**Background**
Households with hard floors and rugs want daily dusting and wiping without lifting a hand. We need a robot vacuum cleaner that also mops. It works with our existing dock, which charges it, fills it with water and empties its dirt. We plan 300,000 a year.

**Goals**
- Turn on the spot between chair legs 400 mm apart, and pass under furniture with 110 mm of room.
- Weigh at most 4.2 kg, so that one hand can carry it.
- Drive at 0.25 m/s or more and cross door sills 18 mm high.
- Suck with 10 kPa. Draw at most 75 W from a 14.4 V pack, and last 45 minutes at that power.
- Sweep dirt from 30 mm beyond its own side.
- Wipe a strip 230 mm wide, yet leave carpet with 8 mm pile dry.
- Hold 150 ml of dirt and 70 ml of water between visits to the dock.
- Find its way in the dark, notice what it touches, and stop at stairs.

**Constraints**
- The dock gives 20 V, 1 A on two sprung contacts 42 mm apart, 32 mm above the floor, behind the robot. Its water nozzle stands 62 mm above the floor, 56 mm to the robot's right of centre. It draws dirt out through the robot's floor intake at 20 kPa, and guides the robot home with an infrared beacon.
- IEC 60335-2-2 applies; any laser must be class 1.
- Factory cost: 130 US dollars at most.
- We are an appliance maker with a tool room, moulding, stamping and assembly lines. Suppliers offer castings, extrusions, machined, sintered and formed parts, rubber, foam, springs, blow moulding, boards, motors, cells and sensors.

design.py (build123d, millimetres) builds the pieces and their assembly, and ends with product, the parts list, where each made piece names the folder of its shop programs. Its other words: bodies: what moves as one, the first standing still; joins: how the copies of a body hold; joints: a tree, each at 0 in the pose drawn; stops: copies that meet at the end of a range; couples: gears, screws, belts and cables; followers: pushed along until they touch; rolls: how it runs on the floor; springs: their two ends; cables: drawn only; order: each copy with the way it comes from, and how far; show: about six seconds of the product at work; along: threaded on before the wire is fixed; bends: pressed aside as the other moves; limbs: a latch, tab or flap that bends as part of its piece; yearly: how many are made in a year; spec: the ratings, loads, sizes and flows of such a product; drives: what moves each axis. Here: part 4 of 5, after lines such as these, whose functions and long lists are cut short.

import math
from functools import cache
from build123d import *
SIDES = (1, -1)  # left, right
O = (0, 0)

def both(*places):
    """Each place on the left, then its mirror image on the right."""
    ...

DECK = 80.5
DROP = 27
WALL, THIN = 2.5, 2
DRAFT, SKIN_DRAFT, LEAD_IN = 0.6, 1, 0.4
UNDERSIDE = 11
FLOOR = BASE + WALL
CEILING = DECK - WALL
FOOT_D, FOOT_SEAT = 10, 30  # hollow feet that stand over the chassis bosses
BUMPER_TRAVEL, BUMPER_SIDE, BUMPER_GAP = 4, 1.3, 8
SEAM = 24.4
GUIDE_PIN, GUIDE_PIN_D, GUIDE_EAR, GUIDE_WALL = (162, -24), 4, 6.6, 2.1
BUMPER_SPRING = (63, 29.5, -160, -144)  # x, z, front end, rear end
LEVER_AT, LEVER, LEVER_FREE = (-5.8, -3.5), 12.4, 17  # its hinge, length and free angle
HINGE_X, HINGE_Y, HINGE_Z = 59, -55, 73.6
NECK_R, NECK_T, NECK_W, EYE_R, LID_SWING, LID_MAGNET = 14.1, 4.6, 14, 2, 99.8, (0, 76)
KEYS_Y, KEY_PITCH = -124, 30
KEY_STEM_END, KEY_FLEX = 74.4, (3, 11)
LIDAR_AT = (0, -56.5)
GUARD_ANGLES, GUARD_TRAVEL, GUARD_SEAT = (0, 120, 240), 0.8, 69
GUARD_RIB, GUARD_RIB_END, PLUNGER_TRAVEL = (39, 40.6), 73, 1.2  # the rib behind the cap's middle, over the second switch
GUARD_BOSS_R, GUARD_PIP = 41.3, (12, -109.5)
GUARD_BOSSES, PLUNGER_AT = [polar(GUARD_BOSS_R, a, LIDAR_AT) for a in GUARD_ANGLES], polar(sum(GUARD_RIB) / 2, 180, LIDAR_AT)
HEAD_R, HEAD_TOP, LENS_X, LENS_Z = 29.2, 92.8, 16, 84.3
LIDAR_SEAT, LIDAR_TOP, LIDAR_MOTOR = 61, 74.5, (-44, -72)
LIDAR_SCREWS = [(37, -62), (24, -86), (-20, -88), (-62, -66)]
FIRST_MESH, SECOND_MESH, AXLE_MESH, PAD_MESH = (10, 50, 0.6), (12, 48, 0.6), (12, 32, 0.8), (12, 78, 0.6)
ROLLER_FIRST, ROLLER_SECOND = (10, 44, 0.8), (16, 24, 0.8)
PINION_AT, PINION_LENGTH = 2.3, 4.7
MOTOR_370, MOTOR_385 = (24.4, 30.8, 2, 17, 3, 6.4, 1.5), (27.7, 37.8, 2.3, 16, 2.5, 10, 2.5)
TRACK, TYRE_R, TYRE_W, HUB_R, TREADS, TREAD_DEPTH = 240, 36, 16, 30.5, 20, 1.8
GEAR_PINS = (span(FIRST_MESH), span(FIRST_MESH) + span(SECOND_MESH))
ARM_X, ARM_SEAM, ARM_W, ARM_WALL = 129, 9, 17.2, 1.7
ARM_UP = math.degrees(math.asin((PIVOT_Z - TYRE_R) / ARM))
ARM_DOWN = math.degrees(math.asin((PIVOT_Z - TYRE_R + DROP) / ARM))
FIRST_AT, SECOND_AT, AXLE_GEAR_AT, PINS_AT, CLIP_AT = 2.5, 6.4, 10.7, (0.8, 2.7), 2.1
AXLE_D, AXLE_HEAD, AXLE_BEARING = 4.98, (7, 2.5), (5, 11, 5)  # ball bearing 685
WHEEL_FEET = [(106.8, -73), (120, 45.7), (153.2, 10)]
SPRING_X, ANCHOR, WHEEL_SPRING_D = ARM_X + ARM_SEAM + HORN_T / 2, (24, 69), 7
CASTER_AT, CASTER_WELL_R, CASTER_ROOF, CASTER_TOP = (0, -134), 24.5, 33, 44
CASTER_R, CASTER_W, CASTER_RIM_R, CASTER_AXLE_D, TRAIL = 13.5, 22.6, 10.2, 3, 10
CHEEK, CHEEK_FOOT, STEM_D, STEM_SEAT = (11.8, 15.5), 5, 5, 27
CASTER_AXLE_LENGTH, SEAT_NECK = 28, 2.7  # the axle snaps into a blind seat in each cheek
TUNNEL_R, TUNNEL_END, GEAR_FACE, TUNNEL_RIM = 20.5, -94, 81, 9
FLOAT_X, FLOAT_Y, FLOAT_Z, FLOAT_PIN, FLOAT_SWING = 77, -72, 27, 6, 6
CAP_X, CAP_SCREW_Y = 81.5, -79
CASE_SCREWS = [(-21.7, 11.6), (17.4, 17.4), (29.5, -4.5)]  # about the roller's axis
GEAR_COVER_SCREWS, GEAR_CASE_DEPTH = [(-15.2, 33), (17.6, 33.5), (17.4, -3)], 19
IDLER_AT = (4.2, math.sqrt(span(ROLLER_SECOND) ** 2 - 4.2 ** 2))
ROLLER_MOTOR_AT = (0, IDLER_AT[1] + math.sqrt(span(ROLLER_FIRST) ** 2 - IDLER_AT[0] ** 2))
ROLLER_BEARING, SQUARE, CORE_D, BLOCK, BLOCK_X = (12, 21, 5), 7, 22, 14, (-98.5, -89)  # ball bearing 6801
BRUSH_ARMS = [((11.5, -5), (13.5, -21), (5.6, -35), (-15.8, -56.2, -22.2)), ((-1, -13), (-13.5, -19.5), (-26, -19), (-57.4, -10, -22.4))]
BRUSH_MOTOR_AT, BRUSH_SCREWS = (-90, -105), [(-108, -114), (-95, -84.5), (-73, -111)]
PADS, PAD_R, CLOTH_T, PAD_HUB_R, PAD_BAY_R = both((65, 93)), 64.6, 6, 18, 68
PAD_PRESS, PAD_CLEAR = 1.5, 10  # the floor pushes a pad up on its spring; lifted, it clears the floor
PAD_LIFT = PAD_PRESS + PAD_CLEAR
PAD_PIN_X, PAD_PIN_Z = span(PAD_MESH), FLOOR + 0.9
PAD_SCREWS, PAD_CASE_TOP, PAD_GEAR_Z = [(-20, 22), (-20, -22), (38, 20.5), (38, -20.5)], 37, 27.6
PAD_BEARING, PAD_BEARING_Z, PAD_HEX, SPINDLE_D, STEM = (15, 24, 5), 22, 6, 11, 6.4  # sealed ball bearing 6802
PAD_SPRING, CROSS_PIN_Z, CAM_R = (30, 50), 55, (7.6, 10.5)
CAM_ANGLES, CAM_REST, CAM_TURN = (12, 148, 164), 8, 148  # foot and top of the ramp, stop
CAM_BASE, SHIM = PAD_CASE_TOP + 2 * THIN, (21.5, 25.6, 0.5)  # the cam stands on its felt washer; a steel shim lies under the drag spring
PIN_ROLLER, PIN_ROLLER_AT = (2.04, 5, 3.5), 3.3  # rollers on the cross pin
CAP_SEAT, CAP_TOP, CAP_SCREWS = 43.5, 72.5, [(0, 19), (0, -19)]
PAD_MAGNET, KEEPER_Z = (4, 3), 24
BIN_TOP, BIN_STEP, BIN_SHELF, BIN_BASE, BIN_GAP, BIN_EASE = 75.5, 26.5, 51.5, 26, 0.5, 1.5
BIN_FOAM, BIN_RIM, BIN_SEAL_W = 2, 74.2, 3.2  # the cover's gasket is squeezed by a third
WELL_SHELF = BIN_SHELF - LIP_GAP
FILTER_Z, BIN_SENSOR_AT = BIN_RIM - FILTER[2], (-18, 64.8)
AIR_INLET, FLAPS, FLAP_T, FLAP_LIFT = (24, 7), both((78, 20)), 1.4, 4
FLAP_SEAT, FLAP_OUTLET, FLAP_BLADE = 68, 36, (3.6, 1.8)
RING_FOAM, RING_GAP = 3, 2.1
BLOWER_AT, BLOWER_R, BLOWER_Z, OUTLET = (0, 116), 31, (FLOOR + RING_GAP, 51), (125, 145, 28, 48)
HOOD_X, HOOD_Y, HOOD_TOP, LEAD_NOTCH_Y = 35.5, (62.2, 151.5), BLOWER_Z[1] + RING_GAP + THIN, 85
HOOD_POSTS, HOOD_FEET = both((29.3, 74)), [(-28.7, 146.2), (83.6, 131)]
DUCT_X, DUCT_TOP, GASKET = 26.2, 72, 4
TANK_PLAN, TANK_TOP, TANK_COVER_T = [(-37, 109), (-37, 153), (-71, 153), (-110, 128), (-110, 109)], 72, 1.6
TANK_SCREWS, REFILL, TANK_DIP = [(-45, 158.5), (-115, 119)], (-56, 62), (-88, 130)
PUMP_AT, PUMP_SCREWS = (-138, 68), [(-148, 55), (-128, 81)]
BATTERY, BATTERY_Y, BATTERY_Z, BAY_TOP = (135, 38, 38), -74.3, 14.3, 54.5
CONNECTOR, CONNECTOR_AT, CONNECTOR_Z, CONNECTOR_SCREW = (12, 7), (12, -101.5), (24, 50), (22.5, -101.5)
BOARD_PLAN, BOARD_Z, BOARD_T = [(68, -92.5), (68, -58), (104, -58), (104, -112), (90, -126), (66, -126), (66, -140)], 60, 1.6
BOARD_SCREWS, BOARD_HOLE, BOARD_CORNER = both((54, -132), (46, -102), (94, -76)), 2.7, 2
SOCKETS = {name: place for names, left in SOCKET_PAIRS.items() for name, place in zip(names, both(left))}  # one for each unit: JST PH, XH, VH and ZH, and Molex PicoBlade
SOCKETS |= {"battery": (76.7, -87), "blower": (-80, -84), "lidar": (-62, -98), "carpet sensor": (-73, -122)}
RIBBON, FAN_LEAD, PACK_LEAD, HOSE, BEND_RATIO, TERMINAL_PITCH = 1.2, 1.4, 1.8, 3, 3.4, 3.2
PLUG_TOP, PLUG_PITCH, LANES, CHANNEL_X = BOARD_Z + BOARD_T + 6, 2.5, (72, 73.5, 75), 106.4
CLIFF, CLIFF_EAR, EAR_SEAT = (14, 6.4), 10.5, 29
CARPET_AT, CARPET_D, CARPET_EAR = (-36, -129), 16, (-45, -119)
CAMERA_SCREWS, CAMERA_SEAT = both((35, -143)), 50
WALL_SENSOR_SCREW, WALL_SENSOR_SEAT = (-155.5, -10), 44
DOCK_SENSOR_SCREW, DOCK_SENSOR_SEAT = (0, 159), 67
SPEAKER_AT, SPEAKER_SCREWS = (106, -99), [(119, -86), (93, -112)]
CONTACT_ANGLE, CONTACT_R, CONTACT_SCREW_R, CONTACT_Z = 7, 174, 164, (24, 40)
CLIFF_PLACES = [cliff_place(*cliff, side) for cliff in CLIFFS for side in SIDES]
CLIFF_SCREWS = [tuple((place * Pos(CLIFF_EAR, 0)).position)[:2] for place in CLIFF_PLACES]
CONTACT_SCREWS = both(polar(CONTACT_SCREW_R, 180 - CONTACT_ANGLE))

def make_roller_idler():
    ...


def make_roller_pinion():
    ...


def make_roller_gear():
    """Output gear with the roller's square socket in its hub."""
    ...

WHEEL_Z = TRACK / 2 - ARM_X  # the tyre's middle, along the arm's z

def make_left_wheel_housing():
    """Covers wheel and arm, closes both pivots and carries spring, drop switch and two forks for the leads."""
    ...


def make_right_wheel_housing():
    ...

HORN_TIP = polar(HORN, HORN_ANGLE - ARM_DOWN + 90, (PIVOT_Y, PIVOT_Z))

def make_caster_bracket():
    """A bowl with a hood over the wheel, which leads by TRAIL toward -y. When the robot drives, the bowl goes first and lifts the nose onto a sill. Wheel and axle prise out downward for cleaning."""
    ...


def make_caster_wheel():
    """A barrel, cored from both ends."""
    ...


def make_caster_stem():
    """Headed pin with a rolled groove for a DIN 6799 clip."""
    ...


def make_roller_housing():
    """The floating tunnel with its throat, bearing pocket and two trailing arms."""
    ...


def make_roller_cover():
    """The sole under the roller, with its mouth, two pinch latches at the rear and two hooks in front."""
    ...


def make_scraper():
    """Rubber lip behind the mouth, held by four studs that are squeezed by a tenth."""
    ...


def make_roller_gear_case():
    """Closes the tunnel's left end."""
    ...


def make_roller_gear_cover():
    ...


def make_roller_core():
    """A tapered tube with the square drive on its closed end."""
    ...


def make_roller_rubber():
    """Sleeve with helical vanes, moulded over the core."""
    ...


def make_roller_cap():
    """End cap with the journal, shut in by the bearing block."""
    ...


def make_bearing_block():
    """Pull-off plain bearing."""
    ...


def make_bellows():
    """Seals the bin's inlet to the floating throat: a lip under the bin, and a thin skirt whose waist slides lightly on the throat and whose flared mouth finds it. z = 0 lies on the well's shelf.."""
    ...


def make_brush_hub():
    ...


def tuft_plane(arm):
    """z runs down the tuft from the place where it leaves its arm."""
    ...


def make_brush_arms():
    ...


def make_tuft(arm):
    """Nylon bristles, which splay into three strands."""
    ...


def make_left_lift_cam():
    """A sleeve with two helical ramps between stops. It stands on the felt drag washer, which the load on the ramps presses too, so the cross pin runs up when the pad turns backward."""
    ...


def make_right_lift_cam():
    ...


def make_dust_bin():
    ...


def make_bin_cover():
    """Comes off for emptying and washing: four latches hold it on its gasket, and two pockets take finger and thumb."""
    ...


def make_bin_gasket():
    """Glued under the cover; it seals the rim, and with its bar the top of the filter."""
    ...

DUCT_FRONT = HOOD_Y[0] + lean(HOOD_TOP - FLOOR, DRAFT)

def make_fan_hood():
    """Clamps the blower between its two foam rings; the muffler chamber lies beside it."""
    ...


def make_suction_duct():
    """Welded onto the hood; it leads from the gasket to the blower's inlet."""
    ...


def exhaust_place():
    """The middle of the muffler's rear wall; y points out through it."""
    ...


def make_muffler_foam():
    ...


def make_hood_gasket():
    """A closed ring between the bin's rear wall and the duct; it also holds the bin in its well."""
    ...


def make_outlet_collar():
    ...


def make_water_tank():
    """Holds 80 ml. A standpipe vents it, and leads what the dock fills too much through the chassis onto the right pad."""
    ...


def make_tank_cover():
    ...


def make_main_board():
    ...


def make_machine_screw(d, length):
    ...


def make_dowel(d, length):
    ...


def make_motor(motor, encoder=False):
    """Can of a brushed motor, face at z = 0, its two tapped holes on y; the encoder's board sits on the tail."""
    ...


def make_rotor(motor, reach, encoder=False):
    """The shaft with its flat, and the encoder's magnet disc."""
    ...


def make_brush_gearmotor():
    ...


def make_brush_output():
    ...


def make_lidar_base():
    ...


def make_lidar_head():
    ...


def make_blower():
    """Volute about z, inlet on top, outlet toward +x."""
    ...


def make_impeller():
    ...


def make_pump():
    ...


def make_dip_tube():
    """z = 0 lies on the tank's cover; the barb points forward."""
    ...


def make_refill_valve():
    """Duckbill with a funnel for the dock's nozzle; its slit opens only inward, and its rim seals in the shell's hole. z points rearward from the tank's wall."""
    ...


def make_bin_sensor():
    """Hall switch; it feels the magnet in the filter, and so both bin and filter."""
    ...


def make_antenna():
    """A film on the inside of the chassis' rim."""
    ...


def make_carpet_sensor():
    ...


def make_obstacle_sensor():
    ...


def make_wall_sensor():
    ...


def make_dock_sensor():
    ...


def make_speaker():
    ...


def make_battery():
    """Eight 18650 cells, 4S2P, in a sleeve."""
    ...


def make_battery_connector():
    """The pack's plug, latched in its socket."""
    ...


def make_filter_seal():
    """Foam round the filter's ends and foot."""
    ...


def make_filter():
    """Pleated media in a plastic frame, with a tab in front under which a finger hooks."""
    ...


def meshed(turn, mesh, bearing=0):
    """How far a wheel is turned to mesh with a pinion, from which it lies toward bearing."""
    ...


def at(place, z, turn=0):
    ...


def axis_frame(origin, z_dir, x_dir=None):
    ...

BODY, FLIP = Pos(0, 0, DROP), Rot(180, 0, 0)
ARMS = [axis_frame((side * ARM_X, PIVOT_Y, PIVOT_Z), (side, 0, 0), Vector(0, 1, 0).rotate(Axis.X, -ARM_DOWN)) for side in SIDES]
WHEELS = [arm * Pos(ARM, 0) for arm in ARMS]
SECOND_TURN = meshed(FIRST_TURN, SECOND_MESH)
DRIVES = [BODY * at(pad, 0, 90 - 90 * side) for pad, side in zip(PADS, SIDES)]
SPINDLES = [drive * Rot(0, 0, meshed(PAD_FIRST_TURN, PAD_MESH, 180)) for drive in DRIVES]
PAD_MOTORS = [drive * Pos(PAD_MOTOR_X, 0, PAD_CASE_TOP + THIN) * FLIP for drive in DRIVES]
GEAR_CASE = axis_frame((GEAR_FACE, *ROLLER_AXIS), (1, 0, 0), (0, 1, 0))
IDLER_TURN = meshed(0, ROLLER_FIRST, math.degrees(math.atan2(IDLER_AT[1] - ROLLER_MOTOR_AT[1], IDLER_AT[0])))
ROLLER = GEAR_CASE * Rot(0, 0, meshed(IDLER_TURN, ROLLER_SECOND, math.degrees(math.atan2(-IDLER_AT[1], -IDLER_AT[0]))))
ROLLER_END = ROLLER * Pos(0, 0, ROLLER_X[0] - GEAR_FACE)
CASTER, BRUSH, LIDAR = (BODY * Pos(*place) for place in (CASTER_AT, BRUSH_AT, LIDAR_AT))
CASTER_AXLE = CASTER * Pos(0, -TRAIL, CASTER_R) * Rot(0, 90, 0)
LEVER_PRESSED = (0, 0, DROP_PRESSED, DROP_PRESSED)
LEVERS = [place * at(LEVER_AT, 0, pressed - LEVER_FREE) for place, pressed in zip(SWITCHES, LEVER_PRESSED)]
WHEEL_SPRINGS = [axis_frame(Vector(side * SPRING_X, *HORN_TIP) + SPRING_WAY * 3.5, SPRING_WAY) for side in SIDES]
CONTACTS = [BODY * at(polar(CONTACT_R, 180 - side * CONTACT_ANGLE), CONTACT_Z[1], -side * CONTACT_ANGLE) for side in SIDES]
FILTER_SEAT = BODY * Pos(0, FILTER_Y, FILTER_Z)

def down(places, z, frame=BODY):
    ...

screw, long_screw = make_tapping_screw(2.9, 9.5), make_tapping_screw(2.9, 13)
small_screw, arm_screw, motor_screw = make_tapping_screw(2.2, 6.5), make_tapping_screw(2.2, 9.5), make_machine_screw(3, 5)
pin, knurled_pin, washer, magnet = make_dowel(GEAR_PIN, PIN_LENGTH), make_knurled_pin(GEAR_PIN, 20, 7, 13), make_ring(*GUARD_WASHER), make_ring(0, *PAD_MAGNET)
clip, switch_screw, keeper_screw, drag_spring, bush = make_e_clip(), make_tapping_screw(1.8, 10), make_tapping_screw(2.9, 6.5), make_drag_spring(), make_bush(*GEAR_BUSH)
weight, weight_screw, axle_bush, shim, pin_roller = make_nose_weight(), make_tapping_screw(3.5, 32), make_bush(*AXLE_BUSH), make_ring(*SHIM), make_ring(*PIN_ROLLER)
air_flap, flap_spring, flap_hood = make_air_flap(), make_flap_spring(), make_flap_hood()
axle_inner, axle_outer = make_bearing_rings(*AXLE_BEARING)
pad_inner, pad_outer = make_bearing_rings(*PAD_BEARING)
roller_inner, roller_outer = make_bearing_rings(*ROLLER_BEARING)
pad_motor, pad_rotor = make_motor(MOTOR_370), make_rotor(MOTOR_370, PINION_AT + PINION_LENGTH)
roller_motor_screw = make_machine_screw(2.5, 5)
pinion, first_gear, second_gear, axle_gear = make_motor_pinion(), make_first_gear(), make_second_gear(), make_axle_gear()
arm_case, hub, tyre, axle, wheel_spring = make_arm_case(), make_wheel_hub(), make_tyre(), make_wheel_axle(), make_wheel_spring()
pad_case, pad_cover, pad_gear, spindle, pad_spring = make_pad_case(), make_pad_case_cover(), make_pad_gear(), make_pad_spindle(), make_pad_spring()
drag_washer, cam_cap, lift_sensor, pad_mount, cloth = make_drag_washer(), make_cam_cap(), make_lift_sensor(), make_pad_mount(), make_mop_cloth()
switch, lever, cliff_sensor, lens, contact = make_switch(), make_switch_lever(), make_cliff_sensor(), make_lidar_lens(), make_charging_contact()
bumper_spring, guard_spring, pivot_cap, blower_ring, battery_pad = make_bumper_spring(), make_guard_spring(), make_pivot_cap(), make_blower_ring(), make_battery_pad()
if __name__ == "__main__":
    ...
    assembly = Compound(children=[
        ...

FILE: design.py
        *[arm * at((GEAR_PINS[1], 0), SECOND_AT, SECOND_TURN) * second_gear for arm in ARMS],  # Second gear
        *[arm * at((GEAR_PINS[1], 0), SECOND_AT + 0.25) * bush for arm in ARMS],  # Gear bush
        *[wheel * at(O, AXLE_GEAR_AT, meshed(SECOND_TURN, AXLE_MESH)) * axle_gear for wheel in WHEELS],  # Axle gear
        *[wheel * at(O, -AXLE_BEARING[2]) * axle_inner for wheel in WHEELS],  # Axle bearing inner
        *[wheel * at(O, -AXLE_BEARING[2]) * axle_outer for wheel in WHEELS],  # Axle bearing outer
        *[wheel * at(O, WHEEL_Z - TYRE_W / 2) * axle for wheel in WHEELS],  # Wheel axle
        *[wheel * at(O, ARM_W - THIN) * axle_bush for wheel in WHEELS],  # Axle bush
        *[wheel * at(O, CLIP_AT + 0.02, -90) * clip for wheel in WHEELS],  # Axle clip
        *[wheel * at(O, WHEEL_Z) * hub for wheel in WHEELS],  # Wheel hub
        *[wheel * at(O, WHEEL_Z) * tyre for wheel in WHEELS],  # Tyre
        BODY * make_left_wheel_housing(),  # Left wheel housing-1
        BODY * make_right_wheel_housing(),  # Right wheel housing-1
        *[place * screw for place in down(both(*WHEEL_FEET), FOOT_SEAT + THIN)],  # Housing screw
        *[place * wheel_spring for place in WHEEL_SPRINGS],  # Wheel spring
        CASTER * make_caster_bracket(),  # Caster bracket-1
        CASTER_AXLE * make_caster_wheel(),  # Caster wheel-1
        CASTER_AXLE * at(O, -CASTER_AXLE_LENGTH / 2) * make_dowel(CASTER_AXLE_D, CASTER_AXLE_LENGTH),  # Caster axle-1
        CASTER * at(O, STEM_SEAT + 0.9) * make_caster_stem(),  # Caster stem-1
        CASTER * at(O, CASTER_TOP + 0.12) * clip,  # Caster clip-1
        BODY * make_roller_housing(),  # Roller housing-1
        BODY * make_roller_cover(),  # Roller cover-1
        BODY * make_scraper(),  # Scraper-1
        *[place * pivot_cap for place in down(both((CAP_X, CAP_SCREW_Y)), FLOAT_Z + FLOAT_PIN / 2 + 0.2)],  # Pivot cap
        *[place * screw for place in down(both((CAP_X, CAP_SCREW_Y)), FLOAT_Z + FLOAT_PIN / 2 + 0.2 + THIN)],  # Pivot screw
        GEAR_CASE * make_roller_gear_case(),  # Roller gear case-1
        *[place * small_screw for place in down(CASE_SCREWS, THIN, GEAR_CASE)],  # Gear case screw
        GEAR_CASE * at(O, GEAR_CASE_DEPTH) * make_roller_gear_cover(),  # Roller gear cover-1
        *[place * small_screw for place in down(GEAR_COVER_SCREWS, GEAR_CASE_DEPTH + THIN, GEAR_CASE)],  # Gear cover screw
        GEAR_CASE * at(ROLLER_MOTOR_AT, 0, 90) * make_motor(MOTOR_385),  # Roller motor-1
        GEAR_CASE * at(ROLLER_MOTOR_AT, 0) * make_rotor(MOTOR_385, 13.4 + PINION_LENGTH),  # Roller rotor-1
        *[GEAR_CASE * Pos(side * MOTOR_385[3] / 2, ROLLER_MOTOR_AT[1], THIN) * roller_motor_screw for side in SIDES],  # Roller motor screw
        GEAR_CASE * at(ROLLER_MOTOR_AT, 13.4) * make_roller_pinion(),  # Roller pinion-1
        GEAR_CASE * at(IDLER_AT, 1) * make_dowel(3, 20),  # Idler pin-1
        GEAR_CASE * at(IDLER_AT, 18, IDLER_TURN) * FLIP * make_roller_idler(),  # Roller idler-1
        ROLLER * make_roller_gear(),  # Roller gear-1
        ROLLER * at(O, THIN) * roller_inner,  # Roller bearing inner-1
        GEAR_CASE * at(O, THIN) * roller_outer,  # Roller bearing outer-1
        ROLLER_END * make_roller_core(),  # Roller core-1
        ROLLER_END * make_roller_rubber(),  # Roller rubber-1
        ROLLER_END * make_roller_cap(),  # Roller cap-1
        GEAR_CASE * at(O, BLOCK_X[0] - GEAR_FACE) * make_bearing_block(),  # Bearing block-1
        BODY * at(O, WELL_SHELF) * make_bellows(),  # Bellows-1
        BODY * make_brush_gearmotor(),  # Brush gearmotor-1
        BRUSH * make_brush_output(),  # Brush output-1
        *[place * screw for place in down(BRUSH_SCREWS, FOOT_SEAT + THIN)],  # Gearmotor screw
        BRUSH * make_brush_hub(),  # Brush hub-1
        BRUSH * make_brush_arms(),  # Brush arms-1
        BRUSH * tuft_plane(BRUSH_ARMS[0]).location * make_tuft(BRUSH_ARMS[0]),  # Leading tuft-1
        BRUSH * tuft_plane(BRUSH_ARMS[1]).location * make_tuft(BRUSH_ARMS[1]),  # Trailing tuft-1
        BRUSH * at(O, 11) * FLIP * make_machine_screw(2.5, 8),  # Brush screw-1
        *[drive * pad_case for drive in DRIVES],  # Pad case
        *[drive * pad_cover for drive in DRIVES],  # Pad case cover
        *[place * long_screw for drive in DRIVES for place in down(PAD_SCREWS, PAD_CASE_TOP + THIN, drive)],  # Pad drive screw
        *[place * pad_motor for place in PAD_MOTORS],  # Pad motor
        *[place * pad_rotor for place in PAD_MOTORS],  # Pad rotor
        *[place * pad_gear for place in SPINDLES],  # Pad gear
        *[place * at(O, PAD_BEARING_Z) * pad_inner for place in SPINDLES],  # Pad bearing inner
        *[drive * at(O, PAD_BEARING_Z) * pad_outer for drive in DRIVES],  # Pad bearing outer
        *[place * spindle for place in SPINDLES],  # Pad spindle
        *[place * at(O, PAD_SPRING[0]) * pad_spring for place in SPINDLES],  # Pad spring
        *[place * Pos(-10, 0, CROSS_PIN_Z) * Rot(0, 90, 0) * knurled_pin for place in SPINDLES],  # Cross pin
        *[place * Pos(side * PIN_ROLLER_AT, 0, CROSS_PIN_Z) * Rot(0, side * 90, 0) * pin_roller for place in SPINDLES for side in SIDES],  # Pin roller
        *[place * at(O, KEEPER_Z - PAD_MAGNET[1]) * magnet for place in SPINDLES],  # Pad magnet
        SPINDLES[0] * Rot(0, 0, -CAM_REST) * make_left_lift_cam(),  # Left lift cam-1
        SPINDLES[1] * Rot(0, 0, CAM_REST) * make_right_lift_cam(),  # Right lift cam-1
        *[drive * at(O, CAM_BASE - THIN) * drag_washer for drive in DRIVES],  # Drag washer
        *[drive * at(O, CAM_BASE + THIN) * shim for drive in DRIVES],  # Drag shim
        *[drive * at(O, CAM_BASE + THIN + SHIM[2]) * drag_spring for drive in DRIVES],  # Drag spring
        *[drive * cam_cap for drive in DRIVES],  # Cam cap
        *[place * small_screw for drive in DRIVES for place in down(CAP_SCREWS, CAP_SEAT + THIN, drive)],  # Cam cap screw
        *[drive * at(O, CAP_TOP) * lift_sensor for drive in DRIVES],  # Lift sensor
        *[place * pad_mount for place in SPINDLES],  # Pad mount
        *[place * at(O, KEEPER_Z + 2.4) * FLIP * keeper_screw for place in SPINDLES],  # Keeper screw
        *[place * at(O, -PAD_PRESS) * cloth for place in SPINDLES],  # Mop cloth
        BODY * make_dust_bin(),  # Dust bin-1
        BODY * make_bin_cover(),  # Bin cover-1
        BODY * at(O, BIN_TOP - BIN_FOAM) * make_bin_gasket(),  # Bin gasket-1
        *[place * air_flap for place in down(FLAPS, BIN_SHELF + THIN)],  # Air flap
        *[place * flap_spring for place in down(FLAPS, BIN_SHELF + THIN + FLAP_T)],  # Flap spring
        *[place * flap_hood for place in down(FLAPS, 0)],  # Flap hood
        FILTER_SEAT * make_filter(),  # Filter-1
        FILTER_SEAT * make_filter_seal(),  # Filter seal-1
        BODY * at(BLOWER_AT, 0) * make_blower(),  # Blower-1
        BODY * at(BLOWER_AT, 0) * make_impeller(),  # Impeller-1
        *[BODY * at(BLOWER_AT, z) * blower_ring for z in (BLOWER_Z[0] - RING_FOAM, BLOWER_Z[1])],  # Blower ring
        axis_frame((HOOD_X - 2.6, 0, 0), (1, 0, 0), (0, 1, 0)) * make_outlet_collar(),  # Outlet collar-1
        BODY * make_fan_hood(),  # Fan hood-1
        BODY * make_suction_duct(),  # Suction duct-1
        BODY * at(BIN_SENSOR_AT, DUCT_TOP) * make_bin_sensor(),  # Bin sensor-1
        *[place * screw for place in down(HOOD_POSTS, HOOD_TOP) + down(HOOD_FEET, FOOT_SEAT + THIN)],  # Hood screw
        axis_frame((0, DUCT_FRONT, HOOD_TOP), (0, -1, math.tan(math.radians(DRAFT))), (1, 0, 0)) * make_hood_gasket(),  # Hood gasket-1
        BODY * exhaust_place() * Pos(0, -2.2, (FLOOR + HOOD_TOP - THIN) / 2) * Rot(90, 0, 0) * make_muffler_foam(),  # Muffler foam-1
        BODY * make_water_tank(),  # Water tank-1
        BODY * at(O, TANK_TOP) * make_tank_cover(),  # Tank cover-1
        axis_frame((REFILL[0], TANK_PLAN[1][1], REFILL[1]), (0, 1, 0)) * make_refill_valve(),  # Refill valve-1
        *[place * screw for place in down(TANK_SCREWS, TANK_TOP)],  # Tank screw
        BODY * at(TANK_DIP, TANK_TOP + TANK_COVER_T) * make_dip_tube(),  # Dip tube-1
        BODY * make_pump(),  # Pump-1
        *[place * screw for place in down(PUMP_SCREWS, FOOT_SEAT + THIN)],  # Pump screw
        BODY * make_lidar_base(),  # Lidar base-1
        LIDAR * make_lidar_head(),  # Lidar head-1
        *[LIDAR * Pos(side * LENS_X, -20, LENS_Z) * Rot(90, 0, 0) * lens for side in SIDES],  # Lidar lens
        *[place * small_screw for place in down(LIDAR_SCREWS, LIDAR_SEAT + THIN)],  # Lidar screw
        BODY * at((0, BATTERY_Y), BATTERY_Z) * make_battery(),  # Battery-1
        BODY * make_battery_connector(),  # Battery connector-1
        BODY * at(CONNECTOR_SCREW, CONNECTOR_Z[1] + 1.5) * small_screw,  # Connector screw-1
        *[place * battery_pad for place in down(both((48, BATTERY_Y)), UNDERSIDE + THIN)],  # Battery pad
        BODY * at(O, BOARD_Z) * make_main_board(),  # Main board-1
        *[place * small_screw for place in down(BOARD_SCREWS, BOARD_Z + BOARD_T)],  # Board screw
        BODY * make_antenna(),  # Antenna-1
        *[place * contact for place in CONTACTS],  # Charging contact
        *[place * small_screw for place in down(CONTACT_SCREWS, CONTACT_Z[1])],  # Contact screw
        *[BODY * place * cliff_sensor for place in CLIFF_PLACES],  # Cliff sensor
        BODY * make_carpet_sensor(),  # Carpet sensor-1
        BODY * make_obstacle_sensor(),  # Obstacle sensor-1
        BODY * make_wall_sensor(),  # Wall sensor-1
        BODY * make_dock_sensor(),  # Dock sensor-1
        BODY * make_speaker(),  # Speaker-1
        *[place * small_screw for place in down([*CLIFF_SCREWS, CARPET_EAR, *SPEAKER_SCREWS], EAR_SEAT + 1.5) + down(CAMERA_SCREWS, CAMERA_SEAT + 1.5)],  # Sensor screw
        BODY * at(WALL_SENSOR_SCREW, WALL_SENSOR_SEAT + 1.5) * small_screw,  # Sensor screw-10
        BODY * at(DOCK_SENSOR_SCREW, DOCK_SENSOR_SEAT + 1.5) * small_screw,  # Sensor screw-11
    ])


# ---------------------------------------------------------------- product
def n(piece, *numbers):
    """Copies of a piece: one number, or from the first to the last."""
    first, last = (numbers or (1,))[0], (numbers or (1,))[-1]
    return [f"{piece}-{k}" for k in range(first, last + 1)]


def each(k, *pieces):
    return [f"{piece}-{k}" for piece in pieces]


def point(x, y, z):
    return [round(x, 3), round(y, 3), round(z + DROP, 3)]


def origin(place):
    return [round(v, 3) for v in place.position]


def put(copies, way=(0, 0, 1), travel=90):
    return {"put": copies, "from": list(way), "travel": travel}


def hinge(name, on, moves, place, axis, **more):
    return {"name": name, "type": "hinge", "on": on, "moves": moves, "at": place, "axis": list(axis), **more}


def gearing(follows, drive, ratio, between):
    return {"follows": follows, "drive": drive, "ratio": -ratio, "between": between}


def step_up(mesh):
    return mesh[1] / mesh[0]


X, Y, Z, BELOW = (1, 0, 0), (0, 1, 0), (0, 0, 1), (0, 0, -1)
WHITE, GREY, BLACK, IVORY, DARK = "#f4f4f4 plastic", "#c9cacb plastic", "#2c2a2d plastic", "#efeadc plastic", "#0b0b0c plastic"
POM, RED = "acetal (POM)", "#c0281e plastic"
MADE = {
    ("PC-ABS", WHITE): ["Chassis", "Top housing", "Bottom cover", "Lid", "Turret guard", "Bumper", "Bumper strip", "Roller housing", "Pad mount"],
    ("ABS", BLACK): ["Roller core", "Brush hub", "Cam cap", "Fan hood", "Suction duct"],
    ("PA6-GF30", BLACK): ["Arm case", "Left arm cover", "Right arm cover", "Left wheel housing", "Right wheel housing", "Pad case", "Pad case cover", "Roller gear case", "Roller gear cover"],
    ("ABS", GREY): ["Roller cover"],
    ("ABS", "#85848a plastic"): ["Wheel hub"],
    ("PC", DARK): ["Front window", "Dock window"],
    ("PC", "#e6e7e9 plastic"): ["Key panel"],
    ("PC", "clear"): ["Dust bin", "Bin cover", "Flap hood"],
    ("PP", "#dfe6ea plastic"): ["Water tank", "Tank cover"],
    (POM, IVORY): ["First gear", "Roller idler", "Bearing block", "Pivot cap", "Air flap", "Pad gear", "Pad spindle", "Left lift cam", "Right lift cam"],
    (POM, GREY): ["Caster bracket"],
    ("PA6", BLACK): ["Motor pinion", "Roller pinion", "Roller gear", "Roller cap", "Caster wheel"],
    ("TPU", "#262427 plastic"): ["Tyre"],
    ("TPU", "#8b8a8f plastic"): ["Brush arms"],
    ("TPE", "#d8402a plastic"): ["Roller rubber"],
    ("TPE", "black rubber"): ["Scraper"],
    ("rubber EPDM", "black rubber"): ["Bellows", "Outlet collar"],
    ("foam", "#3a3a3c plastic"): ["Hood gasket", "Bin gasket", "Blower ring", "Muffler foam", "Battery pad"],
    ("sintered steel", "steel"): ["Second gear", "Axle gear"],
    ("felt", "#8f8b94 plastic"): ["Mop cloth", "Drag washer"],
    ("stainless steel 304", "stainless steel"): ["Wheel spring", "Bumper spring", "Pad spring", "Drag spring", "Guard spring", "Flap spring"],
    ("cold-heading steel C10C", "zinc steel"): ["Wheel axle", "Caster stem"],
    ("mild steel S235", "zinc steel"): ["Nose weight"],
    ("phosphor bronze", "nickel"): ["Charging contact"],
    ("FR4", "#1d5c35 plastic"): ["Main board", "Key board"],
}
STANDARD = {
    "TAPPING 2.9x9.5": ["Shell screw", "Cover screw", "Housing screw", "Pivot screw", "Gearmotor screw", "Hood screw", "Tank screw", "Pump screw"],
    "TAPPING 2.9x13": ["Pad drive screw"], "TAPPING 2.9x6.5": ["Keeper screw"], "TAPPING 3.5x32": ["Weight screw"],
    "TAPPING 2.2x6.5": ["Key board screw", "Guard screw", "Guard switch screw", "Strip screw", "Gear case screw", "Gear cover screw", "Cam cap screw", "Connector screw", "Lidar screw", "Board screw", "Contact screw", "Sensor screw"],
    "TAPPING 2.2x9.5": ["Arm screw"],
    "ISO7045 M3x5": ["Motor screw"], "ISO7045 M2.5x5": ["Roller motor screw"], "ISO7045 M2.5x8": ["Brush screw"],  # these three are bought with a locking patch
    "ISO2338 2x14": ["Gear pin"], "ISO2338 3x20": ["Idler pin"], "ISO2338 3x28": ["Caster axle"],
    "DIN6799 4": ["Caster clip", "Axle clip"], "MAGNET 4x3": ["Pad magnet"], "MAGNET 6x3": ["Lid magnet"],
    "BEARING 685": ["Axle bearing inner", "Axle bearing outer"], "BEARING 6801": ["Roller bearing inner", "Roller bearing outer"], "BEARING 6802": ["Pad bearing inner", "Pad bearing outer"],
}
UNITS = {  # piece, material, finish, grams
    "brushed DC motor 370, 12 V 4 W 4800 rpm, with Hall encoder": [("Wheel motor", "steel", "zinc steel", 56), ("Wheel rotor", "steel", "steel", 2)],
    "brushed DC motor 370, 12 V 6 W 6500 rpm": [("Pad motor", "steel", "zinc steel", 52), ("Pad rotor", "steel", "steel", 1)],
    "brushed DC motor 385, 14.4 V 12 W 8500 rpm": [("Roller motor", "steel", "zinc steel", 76), ("Roller rotor", "steel", "steel", 2)],
    "side brush gear motor 12 V 1 W, 40:1, 200 rpm": [("Brush gearmotor", "ABS", BLACK, 58), ("Brush output", POM, IVORY, 3)],
    "brushless blower motor 14.4 V 66 W, 12 kPa, with driver and speed signal": [("Blower", "PA6-GF30", BLACK, 150), ("Impeller", "PA6-GF30", GREY, 10)],
    "triangulating lidar 5 V 1.2 W, 5 Hz, class 1, with its motor": [("Lidar base", "ABS", BLACK, 90), ("Lidar head", "ABS", "#3c404b plastic", 52), ("Lidar lens", "glass", "#4a3520 plastic", 0.5)],
    "micro switch 30 V 0.5 A with sprung hinge lever": [("Switch", "PBT-GF30", BLACK, 0.7), ("Switch lever", "stainless steel 304", "stainless steel", 0.1)],
    "detector switch 5 V 10 mA with sprung plunger, 0.3 N, trips at 0.4 of 1.2 mm": [("Guard switch", "PBT-GF30", BLACK, 0.6), ("Guard plunger", POM, IVORY, 0.05)],
    "latching three-pole panel connector 10 A, plug and socket": [("Battery connector", "PA6", IVORY, 4)],
    "duckbill check valve with funnel, for a 7 mm hole": [("Refill valve", "silicone", "#b9bcc0 plastic", 0.5)],
    "thread-forming screw for plastics 1.8 x 10": [("Switch screw", "steel", "zinc steel", 0.2)],
    "oil-filled bronze bush 2 x 4 x 8": [("Gear bush", "sintered bronze", "brass", 0.5)],
    "oil-filled bronze bush 4 x 7 x 2.5": [("Axle bush", "sintered bronze", "brass", 0.4)],
    "oil-filled bronze bush 2 x 5 x 3.5": [("Pin roller", "sintered bronze", "brass", 0.4)],
    "stainless shim washer 21.5 x 25.6 x 0.5": [("Drag shim", "stainless steel 304", "stainless steel", 0.6)],
    "steel washer 2.4 x 9 x 0.8": [("Guard washer", "steel", "zinc steel", 0.4)],
    "self-adhesive steel disc 10 x 0.3": [("Lid keeper", "steel", "zinc steel", 0.2)],
    "steel pin 2 x 20, knurled in the middle": [("Hinge pin", "steel", "steel", 0.5), ("Cross pin", "steel", "steel", 0.5)],
    "peristaltic pump 12 V 1 W, two outlets": [("Pump", "PP", GREY, 42)],
    "barbed elbow for 1.5 mm hose, with dip tube": [("Dip tube", "PP", GREY, 0.5)],
    "lithium-ion pack 14.4 V 5200 mAh, 4S2P, with protection board and thermistor": [("Battery", "PVC", "#d9573f plastic", 400)],
    "infrared cliff sensor 3.3 V": [("Cliff sensor", "PC", DARK, 2)],
    "ultrasonic carpet sensor 3.3 V": [("Carpet sensor", "ABS", GREY, 5)],
    "structured-light obstacle sensor 5 V 1 W": [("Obstacle sensor", "ABS", BLACK, 28)],
    "infrared wall sensor 3.3 V": [("Wall sensor", "PC", DARK, 5)],
    "infrared dock receiver 3.3 V": [("Dock sensor", "PC", DARK, 2)],
    "reflective light barrier 3.3 V": [("Lift sensor", "PC", DARK, 0.6)],
    "Hall sensor 3.3 V, switching at 3 mT": [("Bin sensor", "ABS", BLACK, 0.5)],
    "self-adhesive film antenna 2.4 GHz with U.FL lead": [("Antenna", "PET", BLACK, 0.4)],
    "loudspeaker 28 mm, 8 ohm 1 W": [("Speaker", "ABS", BLACK, 12)],
    "washable pleated filter E11, 110 x 39.5, in a plastic frame with pull tab, magnet and foam seal": [("Filter", "PP", "#f0efe8 plastic", 16), ("Filter seal", "foam", "#3a3a3c plastic", 0.5)],
    "nylon bristle tuft, long": [("Leading tuft", "PA6", "#bdb3ab plastic", 0.3)],
    "nylon bristle tuft, short": [("Trailing tuft", "PA6", "#bdb3ab plastic", 0.3)],
}
PIECES = {name: {"folder": name.lower().replace(" ", "_"), "material": material, "finish": finish} for (material, finish), names in MADE.items() for name in names}
PIECES |= {name: {"bought": size} for size, names in STANDARD.items() for name in names}
PIECES |= {name: {"bought": unit, "material": material, "finish": finish, "grams": grams} for unit, parts in UNITS.items() for name, material, finish, grams in parts}
for name in ("Leading tuft", "Trailing tuft"):
    PIECES[name]["flexible"] = True
for name, (_, _, _, pitch, thread, _, _) in (("Wheel motor", MOTOR_370), ("Pad motor", MOTOR_370), ("Roller motor", MOTOR_385)):
    PIECES[name]["threads"] = [{"male": False, "d": thread, "pitch": {3: 0.5, 2.5: 0.45}[thread], "from": [0, side * pitch / 2, 0], "to": [0, side * pitch / 2, -4]} for side in SIDES]
PIECES["Switch screw"]["threads"] = [{"male": True, "d": 1.8, "pitch": -0.8, "from": [0, 0, 0], "to": [0, 0, -10]}]
PIECES["Brush output"]["threads"] = [{"male": False, "d": 2.5, "pitch": 0.45, "from": [0, 0, 13], "to": [0, 0, 21]}]

BODIES = {
    "frame": ["Chassis-1"],
    "bumper": each(1, "Bumper", "Bumper strip", "Front window") + n("Strip screw", 1, 6),
    "lid": ["Lid-1", "Lid keeper-1", *n("Hinge pin", 1, 2)],
    "guard": ["Turret guard-1"],
    "guard plunger": ["Guard plunger-1"],
    "bin": each(1, "Dust bin", "Bin cover", "Bin gasket", "Filter", "Filter seal") + n("Flap hood", 1, 2),
    "caster": each(1, "Caster bracket", "Caster axle", "Caster stem", "Caster clip"),
    "caster wheel": ["Caster wheel-1"],
    "float": each(1, "Roller housing", "Roller cover", "Scraper", "Roller gear case", "Roller gear cover", "Roller motor", "Idler pin", "Roller bearing outer", "Bearing block")
    + n("Gear case screw", 1, 3) + n("Gear cover screw", 1, 3) + n("Roller motor screw", 1, 2),
    "roller": each(1, "Roller core", "Roller rubber", "Roller cap", "Roller gear", "Roller bearing inner"),
    "roller idler": ["Roller idler-1"],
    "roller rotor": each(1, "Roller rotor", "Roller pinion"),
    "side brush": each(1, "Brush output", "Brush hub", "Brush arms", "Leading tuft", "Trailing tuft", "Brush screw"),
    "lidar head": ["Lidar head-1", *n("Lidar lens", 1, 2)],
    "impeller": ["Impeller-1"],
}

JOINTS = [
    {"name": "bumper", "type": "slide", "on": "frame", "moves": "bumper", "at": point(*GUIDE_PIN, SEAM), "axis": Y, "range": [0, BUMPER_TRAVEL]},  # on its way it also gives by BUMPER_SIDE to either side
    {"name": "guard", "type": "slide", "on": "frame", "moves": "guard", "at": point(*LIDAR_AT, CEILING), "axis": BELOW, "range": [0, GUARD_TRAVEL]},  # a level knock rocks it within the same travel
    {"name": "guard plunger", "type": "slide", "on": "frame", "moves": "guard plunger", "at": point(*PLUNGER_AT, GUARD_RIB_END), "axis": BELOW, "range": [0, PLUNGER_TRAVEL]},
    hinge("lid", "frame", "lid", point(0, HINGE_Y, HINGE_Z), X, range=[0, LID_SWING], holds_by="hand"),  # its magnet holds it shut, its weight open
    {"name": "bin", "type": "slide", "on": "frame", "moves": "bin", "at": point(0, 30, BIN_TOP), "axis": Z, "range": [0, 60], "comes_out": True, "after": {"lid": LID_SWING},
     "holds_by": each(1, "Hood gasket", "Dust bin")},
    hinge("caster swivel", "frame", "caster", origin(CASTER), Z),
    hinge("caster roll", "caster", "caster wheel", origin(CASTER_AXLE), X),
    hinge("roller float", "frame", "float", point(0, FLOAT_Y, FLOAT_Z), X, range=[0, FLOAT_SWING], holds_by="load"),
    hinge("main roller", "float", "roller", origin(ROLLER), X),
    hinge("roller idler", "float", "roller idler", origin(GEAR_CASE * Pos(*IDLER_AT)), X),
    hinge("roller rotor", "float", "roller rotor", origin(GEAR_CASE * Pos(*ROLLER_MOTOR_AT)), X),
    hinge("side brush", "frame", "side brush", origin(BRUSH), Z),
    hinge("lidar", "frame", "lidar head", origin(LIDAR), Z),
    hinge("blower", "frame", "impeller", point(*BLOWER_AT, BLOWER_Z[0]), Z),
]
COUPLES = [
    gearing("roller idler", "main roller", step_up(ROLLER_SECOND), each(1, "Roller idler", "Roller gear")),
    gearing("roller rotor", "roller idler", step_up(ROLLER_FIRST), each(1, "Roller pinion", "Roller idler")),
]
MOTORS = [  # N m and degrees a second at the joint
    {"joint": "main roller", "by": each(1, "Roller motor", "Roller rotor"), "rated": 0.07, "peak": 0.25, "speed": 7700},
    {"joint": "side brush", "by": each(1, "Brush gearmotor", "Brush output"), "rated": 0.03, "peak": 0.1, "speed": 1200},
    {"joint": "lidar", "by": each(1, "Lidar base", "Lidar head"), "rated": 0.005, "peak": 0.015, "speed": 1800},
    {"joint": "blower", "by": each(1, "Blower", "Impeller"), "rated": 0.0084, "peak": 0.015, "speed": 330000},
]
JOINS = [
    ["Bumper-1", "Front window-1", "weld"], ["Top housing-1", "Dock window-1", "glue"], ["Top housing-1", "Bellows-1", "glue"], ["Top housing-1", "Lid magnet-1", "glue"], ["Lid-1", "Lid keeper-1", "glue"],
    ["Caster bracket-1", "Caster stem-1", "press"], ["Caster bracket-1", "Caster axle-1", "snap"], ["Caster stem-1", "Caster clip-1", "snap"],
    ["Roller housing-1", "Roller cover-1", "snap"], ["Roller cover-1", "Scraper-1", "press"], ["Roller gear case-1", "Idler pin-1", "press"],
    ["Roller gear case-1", "Roller bearing outer-1", "press"], ["Roller gear-1", "Roller bearing inner-1", "press"], ["Roller rotor-1", "Roller pinion-1", "press"],
    ["Roller rubber-1", "Roller core-1", "overmould"], ["Roller core-1", "Roller cap-1", "press"],
    ["Brush arms-1", "Brush hub-1", "overmould"], ["Brush arms-1", "Leading tuft-1", "press"], ["Brush arms-1", "Trailing tuft-1", "press"],
    ["Dust bin-1", "Bin cover-1", "snap"], ["Bin cover-1", "Bin gasket-1", "glue"], ["Filter-1", "Dust bin-1", "rests"],  # its foam grips the filter, and the cover holds it down
    ["Fan hood-1", "Suction duct-1", "weld"], ["Suction duct-1", "Hood gasket-1", "glue"], ["Fan hood-1", "Muffler foam-1", "glue"], ["Blower-1", "Outlet collar-1", "glue"],
    ["Suction duct-1", "Bin sensor-1", "glue"], ["Chassis-1", "Antenna-1", "glue"],
    ["Water tank-1", "Tank cover-1", "weld"], ["Water tank-1", "Refill valve-1", "press"], ["Tank cover-1", "Dip tube-1", "press"],
]
STOPS = [
    {"joint": "lid", "at": 0, "between": each(1, "Lid keeper", "Lid magnet")}, {"joint": "lid", "at": LID_SWING, "between": each(1, "Lid", "Top housing")},
    {"joint": "bin", "at": 0, "between": each(1, "Dust bin", "Top housing")},
    {"joint": "guard", "at": 0, "between": each(1, "Turret guard", "Top housing")}, {"joint": "guard", "at": GUARD_TRAVEL, "between": each(1, "Turret guard", "Guard washer")},
    {"joint": "bumper", "at": 0, "between": each(1, "Bumper strip", "Chassis")}, {"joint": "bumper", "at": BUMPER_TRAVEL, "between": each(1, "Bumper", "Chassis")},
    {"joint": "roller float", "at": 0, "between": each(1, "Roller housing", "Chassis")}, {"joint": "roller float", "at": FLOAT_SWING, "between": each(1, "Roller housing", "Top housing")},
]
COILS = [{"copy": f"Guard spring-{k + 1}", "from": ["frame", point(*place, GUARD_SEAT)], "to": ["guard", point(*place, CEILING - THIN)]} for k, place in enumerate(GUARD_BOSSES)]
KEYS = [{"name": f"{hand} key", "of": "Key panel-1", "box": [[side * 22 - 18, KEYS_Y - 15, KEY_STEM_END - 1], [side * 22 + 18, KEYS_Y + 15, DECK + 1]],
         "at": point(side * 4, KEYS_Y, DECK - 0.6), "axis": (0, side, 0), "range": [0, 2.5]} for side, hand in zip(SIDES, ("left", "right"))]
TONGUE = (Vector(GUARD_PIP) - Vector(GUARD_BOSSES[0])).normalized()  # trips the guard's switch, then bends until the sleeves stop
KEYS += [{"name": "guard tongue", "of": "Turret guard-1", "box": [[5, GUARD_PIP[1] - 4, KEY_STEM_END - 1], [GUARD_PIP[0] + 4, GUARD_BOSSES[0][1] - 1.5, CEILING + 1]],
          "at": point(5, GUARD_BOSSES[0][1] - 5, CEILING - 1), "axis": (round(TONGUE.Y, 3), round(-TONGUE.X, 3), 0), "range": [0, 3.5]}]
FOLLOWERS = [{"joint": "guard tongue", "between": ["guard tongue", "Key board-1"], "toward": -1}, {"joint": "guard plunger", "between": each(1, "Guard plunger", "Turret guard"), "toward": -1}]
BENDS, ARM_STEPS, PAD_STEPS = [["Bellows-1", "Roller housing-1"]], [], []

for k, (name, striker) in enumerate((("left bumper", "Bumper-1"), ("right bumper", "Bumper-1"), ("left drop", "Left arm cover-1"), ("right drop", "Right arm cover-1"))):
    name, copy = f"{name} lever", f"Switch lever-{k + 1}"
    BODIES[name] = [copy]
    JOINTS += [hinge(name, "frame", name, origin(LEVERS[k]), [round(v) for v in Plane(LEVERS[k]).z_dir], range=[-LEVER_PRESSED[k], LEVER_FREE - LEVER_PRESSED[k]])]
    FOLLOWERS += [{"joint": name, "between": [copy, striker], "toward": -1}]

for k, (side, hand) in enumerate(zip(SIDES, ("left", "right")), 1):
    arm, wheel, drive, spindle_at = ARMS[k - 1], WHEELS[k - 1], DRIVES[k - 1], SPINDLES[k - 1]
    cover, housing, cam = (f"{hand.capitalize()} {piece}-1" for piece in ("arm cover", "wheel housing", "lift cam"))
    outward, inward = (side, 0, 0), (-side, 0, 0)
    arm_pins, arm_screws, motor_screws = n("Gear pin", 2 * k - 1, 2 * k), n("Arm screw", 4 * k - 3, 4 * k), n("Motor screw", 2 * k - 1, 2 * k)
    pad_pin, pad_pinion, pad_first, rollers = f"Gear pin-{4 + k}", f"Motor pinion-{2 + k}", f"First gear-{2 + k}", n("Pin roller", 2 * k - 1, 2 * k)
    flap, flap_at = f"{hand} air flap", FLAPS[k - 1]
    BODIES |= {
        f"{hand} arm": [*each(k, "Arm case", "Wheel motor", "Axle bearing outer", "Axle bush"), cover, *arm_pins, *arm_screws, *motor_screws],
        f"{hand} wheel": each(k, "Tyre", "Wheel hub", "Wheel axle", "Axle clip", "Axle gear", "Axle bearing inner"),
        f"{hand} second gear": each(k, "Second gear", "Gear bush"), f"{hand} first gear": each(k, "First gear"), f"{hand} wheel rotor": each(k, "Wheel rotor", "Motor pinion"),
        f"{hand} pad gear": each(k, "Pad gear", "Pad bearing inner"), f"{hand} lift cam": [cam],
        f"{hand} pad": each(k, "Pad spindle", "Cross pin", "Pad magnet", "Pad mount", "Keeper screw", "Mop cloth") + rollers,  # the rollers also turn on the pin
        f"{hand} pad first gear": [pad_first], f"{hand} pad rotor": [f"Pad rotor-{k}", pad_pinion], flap: each(k, "Air flap"),
    }
    JOINTS += [
        hinge(f"{hand} arm", "frame", f"{hand} arm", origin(arm), X, range=[0, ARM_DOWN - ARM_UP], lifted=True),
        hinge(f"{hand} wheel", f"{hand} arm", f"{hand} wheel", origin(wheel), X),
        *(hinge(f"{hand} {gear} gear", f"{hand} arm", f"{hand} {gear} gear", origin(arm * Pos(x, 0)), X) for gear, x in zip(("first", "second"), GEAR_PINS)),
        hinge(f"{hand} wheel rotor", f"{hand} arm", f"{hand} wheel rotor", origin(arm), X),
        hinge(f"{hand} pad", "frame", f"{hand} pad gear", origin(drive), Z),
        hinge(f"{hand} lift cam", f"{hand} pad gear", f"{hand} lift cam", origin(drive), (0, 0, -side), range=[0, CAM_TURN], holds_by=[f"Drag washer-{k}", cam]),
        {"name": f"{hand} pad lift", "type": "slide", "on": f"{hand} pad gear", "moves": f"{hand} pad", "at": origin(drive), "axis": Z, "range": [0, PAD_LIFT]},
        hinge(f"{hand} pad first gear", "frame", f"{hand} pad first gear", origin(drive * Pos(PAD_PIN_X, 0)), Z),
        hinge(f"{hand} pad rotor", "frame", f"{hand} pad rotor", origin(PAD_MOTORS[k - 1]), Z),
        {"name": flap, "type": "slide", "on": "bin", "moves": flap, "at": point(*flap_at, BIN_SHELF + THIN), "axis": Z, "range": [0, FLAP_LIFT]},
    ]
    COUPLES += [
        gearing(f"{hand} second gear", f"{hand} wheel", step_up(AXLE_MESH), each(k, "Second gear", "Axle gear")),
        gearing(f"{hand} first gear", f"{hand} second gear", step_up(SECOND_MESH), each(k, "First gear", "Second gear")),
        gearing(f"{hand} wheel rotor", f"{hand} first gear", step_up(FIRST_MESH), each(k, "Motor pinion", "First gear")),
        gearing(f"{hand} pad first gear", f"{hand} pad", step_up(PAD_MESH), [pad_first, f"Pad gear-{k}"]),
        gearing(f"{hand} pad rotor", f"{hand} pad first gear", step_up(FIRST_MESH), [pad_pinion, pad_first]),
    ]
    FOLLOWERS += [{"joint": f"{hand} pad lift", "between": [f"Cross pin-{k}", cam], "toward": -1}]
    MOTORS += [
        {"joint": f"{hand} wheel", "by": each(k, "Wheel motor", "Wheel rotor"), "rated": 0.28, "peak": 0.8, "speed": 480},
        {"joint": f"{hand} pad", "by": each(k, "Pad motor", "Pad rotor"), "rated": 0.22, "peak": 0.6, "speed": 1200},
    ]
    JOINS += [[*each(k, *pair), "press"] for pair in (("Arm case", "Axle bearing outer"), ("Wheel axle", "Wheel hub"), ("Wheel axle", "Axle gear"), ("Second gear", "Gear bush"), ("Wheel rotor", "Motor pinion"), ("Pad case", "Pad bearing outer"),
                                                     ("Pad gear", "Pad bearing inner"), ("Pad spindle", "Cross pin"))]
    JOINS += [[f"Arm case-{k}", name, "press"] for name in arm_pins]
    JOINS += [[f"Pad case-{k}", pad_pin, "press"], [f"Pad rotor-{k}", pad_pinion, "press"], ["Lid-1", f"Hinge pin-{k}", "press"], [*each(k, "Wheel axle", "Axle clip"), "snap"],
              [*each(k, "Tyre", "Wheel hub"), "overmould"], [*each(k, "Pad mount", "Pad magnet"), "glue"], [*each(k, "Pad magnet", "Keeper screw"), "magnet"],
              [*each(k, "Pad mount", "Mop cloth"), "glue"],  # hook tape is glued to the mount, and the cloth peels off it
              [*each(k, "Cam cap", "Lift sensor"), "glue"], ["Bottom cover-1", f"Battery pad-{k}", "glue"], ["Blower-1", f"Blower ring-{k}", "glue"],
              [cover, f"Axle bush-{k}", "press"], [*each(k, "Pad case cover", "Drag washer"), "glue"], ["Dust bin-1", f"Flap hood-{k}", "weld"]]
    STOPS += [{"joint": f"{hand} arm", "at": 0, "between": [f"Arm case-{k}", "Chassis-1"]}, {"joint": f"{hand} arm", "at": ARM_DOWN - ARM_UP, "between": [f"Arm case-{k}", housing]},
              {"joint": flap, "at": 0, "between": [f"Air flap-{k}", "Dust bin-1"]}, {"joint": flap, "at": FLAP_LIFT, "between": each(k, "Air flap", "Flap hood")}]
    COILS += [
        {"copy": f"Wheel spring-{k}", "from": [f"{hand} arm", point(side * SPRING_X, *HORN_TIP)], "to": ["frame", point(side * SPRING_X, *ANCHOR)]},
        {"copy": f"Bumper spring-{k}", **{end: [body, point(side * BUMPER_SPRING[0], y, BUMPER_SPRING[1])] for end, body, y in zip(("from", "to"), ("bumper", "frame"), BUMPER_SPRING[2:])}},
        {"copy": f"Pad spring-{k}", **{end: [body, point(*PADS[k - 1], z)] for end, body, z in zip(("from", "to"), (f"{hand} pad", f"{hand} pad gear"), PAD_SPRING)}},
        {"copy": f"Drag spring-{k}", "from": ["frame", point(*PADS[k - 1], CAM_BASE + THIN + SHIM[2])], "to": ["frame", point(*PADS[k - 1], CAP_TOP - THIN)]},
        {"copy": f"Flap spring-{k}", "from": [flap, point(*flap_at, BIN_SHELF + THIN + FLAP_T)], "to": ["bin", point(*flap_at, FLAP_SEAT)]},
    ]
    ARM_STEPS += [
        {"group": f"{hand} wheel", "steps": [put(each(k, "Wheel hub")), put(each(k, "Tyre"), inward, 25), put(each(k, "Wheel axle"), inward, 40)]},
        {"group": f"{hand} second gear", "steps": [put(each(k, "Second gear")), put(each(k, "Gear bush"), outward, 15)]},
        {"group": f"{hand} arm cover", "steps": [put([cover]), put(each(k, "Axle bush"), inward, 15)]},
        {"group": f"{hand} arm", "steps": [
            put(each(k, "Arm case")), put(each(k, "Axle bearing inner", "Axle bearing outer"), inward, 20), put(arm_pins, outward, 20), put(each(k, "Wheel motor", "Wheel rotor"), inward, 40),
            put(motor_screws, outward, 20), put(each(k, "Motor pinion"), outward, 20), put([f"@{hand} wheel"], inward, 45),
            {"put": each(k, "Axle clip"), "path": [[round(v, 5) for v in Plane(arm).x_dir * -7.5], [20 * side, 0, 0]]},
            put(each(k, "First gear"), outward, 20), put([f"@{hand} second gear"], outward, 20), put(each(k, "Axle gear"), outward, 20), put([f"@{hand} arm cover"], outward, 20), put(arm_screws, outward, 20)]},
        {"group": f"{hand} wheel module", "steps": [
            put([housing]), put(each(k + 2, "Switch", "Switch lever"), Z, 20), put(each(k + 2, "Switch screw"), Z, 20),
            put([f"@{hand} arm"], BELOW, 70) | {"turn": {"at": origin(arm), "axis": X, "angle": 15}}, put(each(k, "Wheel spring"), Z, 20)]},
    ]
    PAD_STEPS += [
        {"group": f"{hand} pad motor", "steps": [put(each(k, "Pad case cover")), put(each(k, "Pad motor", "Pad rotor"), Z, 20), put(n("Motor screw", 2 * k + 3, 2 * k + 4), BELOW, 20), put([pad_pinion], BELOW, 20)]},
        {"group": f"{hand} spindle", "steps": [put(each(k, "Pad spindle")), put(each(k, "Keeper screw"), BELOW, 25), put(each(k, "Pad spring"), Z, 35)]},
        {"group": f"{hand} cam cap", "steps": [put(each(k, "Cam cap")), put(each(k, "Lift sensor"), Z, 10)]},
        {"group": f"{hand} pad drive", "steps": [
            put(each(k, "Pad case")), put(each(k, "Pad bearing inner", "Pad bearing outer"), Z, 25), put([pad_pin], Z, 25), put(each(k, "Pad gear"), Z, 25), put([pad_first], Z, 25),
            put([f"@{hand} pad motor"], Z, 45), put(each(k, "Drag washer"), Z, 35), put([cam], Z, 35), put(each(k, "Drag shim"), Z, 35), put([f"@{hand} spindle"], BELOW, 50), put(rollers, Z, 25),
            put(each(k, "Cross pin"), [round(v, 5) for v in Plane(spindle_at).x_dir * -1], 35), put(each(k, "Drag spring"), Z, 35),
            put([f"@{hand} cam cap"], Z, 35), put(n("Cam cap screw", 2 * k - 1, 2 * k), Z, 40)]},
        {"group": f"{hand} pad", "steps": [put(each(k, "Pad mount")), put(each(k, "Pad magnet"), Z, 15), put(each(k, "Mop cloth"), BELOW, 15)]},
    ]

LESS_X = (-1, 0, 0)
ORDER = [
    put(["Chassis-1"]),
    {"group": "caster wheel", "steps": [put(["Caster wheel-1"]), put(["Caster axle-1"], X, 45)]},
    {"group": "caster", "steps": [put(["Caster bracket-1"]), put(["Caster stem-1"], BELOW, 45), put(["@caster wheel"], BELOW, 30)]},
    put(["@caster"], BELOW, 40), put(["Caster clip-1"], (0, -1, 0), 12),
    put([*n("Cliff sensor", 1, 4), *each(1, "Carpet sensor", "Speaker", "Obstacle sensor", "Wall sensor", "Dock sensor")]), put(n("Sensor screw", 1, 11)),
    put(n("Nose weight", 1, 2)), put(n("Weight screw", 1, 2)), {"put": ["Antenna-1"], "path": [[0.7, 1.9, 0], [0, 0, 40]]},
    put([*n("Switch", 1, 2), *n("Switch lever", 1, 2), *n("Charging contact", 1, 2), "Battery connector-1"]), put([*n("Switch screw", 1, 2), *n("Contact screw", 1, 2), "Connector screw-1"]),
    {"group": "roller drive", "steps": [
        put(["Roller gear case-1"]), put(each(1, "Roller bearing inner", "Roller bearing outer"), X, 25), put(["Idler pin-1"], X, 25), put(each(1, "Roller motor", "Roller rotor"), LESS_X, 25),
        put(n("Roller motor screw", 1, 2), X, 25), put(["Roller pinion-1"], X, 25), put(["Roller gear-1"], X, 25)]},
    {"group": "roller module", "steps": [
        put(["Roller housing-1"]), put(["@roller drive"], X, 50), put(n("Gear case screw", 1, 3), X, 30), put(["Roller idler-1"], X, 25), put(["Roller gear cover-1"], X, 20), put(n("Gear cover screw", 1, 3), X, 20)]},
    put(["@roller module"]), put(n("Pivot cap", 1, 2)), put(n("Pivot screw", 1, 2)),
    *ARM_STEPS, put(["@left wheel module", "@right wheel module"]), put(n("Housing screw", 1, 6)),
    put(each(1, "Brush gearmotor", "Brush output")), put(n("Gearmotor screw", 1, 3)),
    *PAD_STEPS, put(["@left pad drive", "@right pad drive"]), put(n("Pad drive screw", 1, 8)),
    {"group": "blower", "steps": [put(each(1, "Blower", "Impeller")), put(["Outlet collar-1"], X, 15), put(["Blower ring-1"], BELOW, 15), put(["Blower ring-2"], Z, 15)]}, put(["@blower"]),
    {"group": "hood", "steps": [put(["Fan hood-1"]), put(["Suction duct-1"], Z, 20), put(["Muffler foam-1"], BELOW, 45), put(["Hood gasket-1"], (0, -1, 0), 10), put(["Bin sensor-1"], Z, 10)]}, put(["@hood"]), put(n("Hood screw", 1, 4)),
    {"group": "tank", "steps": [put(["Water tank-1"]), put(["Tank cover-1"], Z, 10), put(["Dip tube-1"], Z, 55)]}, put(["@tank", "Pump-1"]), put(n("Tank screw", 1, 2) + n("Pump screw", 1, 2)),
    put(["Main board-1"]), put(n("Board screw", 1, 6)), put(["Lidar base-1", "Lidar head-1", *n("Lidar lens", 1, 2)]), put(n("Lidar screw", 1, 4)),
    {"group": "top", "steps": [
        put(["Top housing-1"]), put(["Dock window-1"], Z, 15), put(["Bellows-1"], Z, 50), put(["Lid magnet-1"], Z, 10), put(["Turret guard-1"], BELOW, 80), put(n("Guard spring", 1, 3), BELOW, 20), put(n("Guard washer", 1, 3), BELOW, 20),
        put(n("Guard screw", 1, 3), BELOW, 20), put(each(1, "Guard switch", "Guard plunger"), BELOW, 20), put(n("Guard switch screw", 1, 2), BELOW, 20),
        put(["Key panel-1"], BELOW, 20), put(["Key board-1"], BELOW, 20), put(n("Key board screw", 1, 2), BELOW, 20)]},
    {"group": "bin cover", "steps": [put(["Bin cover-1"]), put(["Bin gasket-1"], BELOW, 20)]},
    {"group": "bin", "steps": [put(["Dust bin-1"]), put(n("Air flap", 1, 2), Z, 30), put(n("Flap spring", 1, 2), Z, 30), put(n("Flap hood", 1, 2), Z, 45), put(each(1, "Filter", "Filter seal"), Z, 45), put(["@bin cover"], Z, 25)]},
    {"group": "top with lid", "steps": [put(["@top"]), put(["@bin"], Z, 60), put(["Lid keeper-1"], Z, 10), {"put": ["Lid-1"], "path": [[0, 0, 2.3], [0, 15, 0], [0, 0, 35]]}, put(["Hinge pin-1"], X, 25), put(["Hinge pin-2"], LESS_X, 25)]},
    put(["@top with lid"]), put(n("Shell screw", 1, 6), BELOW, 70), put(["Refill valve-1"], Y, 30),
    {"group": "bumper", "steps": [put(["Bumper-1"]), put(["Front window-1"], (0, -1, 0), 15), put(n("Bumper spring", 1, 2), Y, 20)]}, {"put": ["@bumper"], "path": [[0, 0, 2.5], [0, -200, 0]]},
    put(["Bumper strip-1"], BELOW, 60), put(n("Strip screw", 1, 6), BELOW, 30),
    put(["Battery-1"], BELOW, 70),
    {"group": "bottom", "steps": [put(["Bottom cover-1"]), put(n("Battery pad", 1, 2), Z, 15)]}, put(["@bottom"], BELOW, 60), put(n("Cover screw", 1, 7), BELOW, 30),
    {"group": "roller", "steps": [put(["Roller core-1"]), put(["Roller rubber-1"], X, 180), put(["Roller cap-1"], LESS_X, 15), put(["Bearing block-1"], LESS_X, 15)]},
    {"put": ["@roller"], "path": [[-4.9, 0, 0], [0, 0, -70]]},
    {"group": "sole", "steps": [put(["Roller cover-1"]), put(["Scraper-1"], Z, 20)]}, put(["@sole"], BELOW, 40),
    {"group": "side brush", "steps": [put(["Brush hub-1"]), put(["Brush arms-1"], Z, 20), *(put([name], [round(v, 5) for v in tuft_plane(tuft).z_dir], 10) for name, tuft in zip(each(1, "Leading tuft", "Trailing tuft"), BRUSH_ARMS))]},
    put(["@side brush"], BELOW, 40), put(["Brush screw-1"], BELOW, 20), put(["@left pad", "@right pad"], BELOW, 50),
]


def lead(corners, d=RIBBON, end="frame", finish="black rubber"):
    """A cable through the corners of its way, each rounded; its last point lies on the body named end."""
    corners = [Vector(corner) for corner in corners]
    ways = [(b - a).normalized() for a, b in zip(corners, corners[1:])]
    marks = [(corners[0], ways[0])]
    for corner, before, after in zip(corners[1:], ways, ways[1:]):
        reach = BEND_RATIO * d * math.tan(math.radians(before.get_angle(after)) / 2)
        marks += [(corner - before * reach, before), (corner + after * reach, after)]
    marks = [mark for k, mark in enumerate(marks) if k == 0 or (mark[0] - marks[k - 1][0]).length > 1 and (mark[0] - corners[-1]).length > 1]
    through = [["frame", point(*place), [round(v, 3) for v in way]] for place, way in marks]
    return {"d": d, "finish": finish, "through": [*through, [end, point(*corners[-1]), [round(v, 3) for v in ways[-1]]]]}


def pair(corners, apart, d=RIBBON, end="frame", last=()):
    """A red lead, and its black return so far apart from it, which spreads to the next terminal or takes its own last corners."""
    corners, apart = [Vector(corner) for corner in corners], Vector(apart)
    beside = [corner + apart for corner in corners]
    way = (corners[-1] - corners[-2]).normalized()
    beside[0].X = beside[1].X = corners[0].X + math.copysign(PLUG_PITCH * d / RIBBON, apart.X)
    beside[0].Z, beside[-1] = corners[0].Z, corners[-1] + (apart - way * way.dot(apart)).normalized() * TERMINAL_PITCH * d / RIBBON
    return [lead(corners, d, end, RED), lead([*beside[:-2], *last] if last else beside, d, end)]


def plug(name, z, along=0):
    """Up out of a socket of the main board to height z."""
    x, y = SOCKETS[name]
    return [(x + along, y, PLUG_TOP), (x + along, y, z)]


def channel(side, z):
    """Rearward between the bin's well and a wheel housing."""
    return [(side * CHANNEL_X, -44, z), (side * CHANNEL_X, 50, z)]


def onto(place, z, top):
    return [(*place, z), (*place, top)]


LOW, MIDDLE, HIGH = LANES
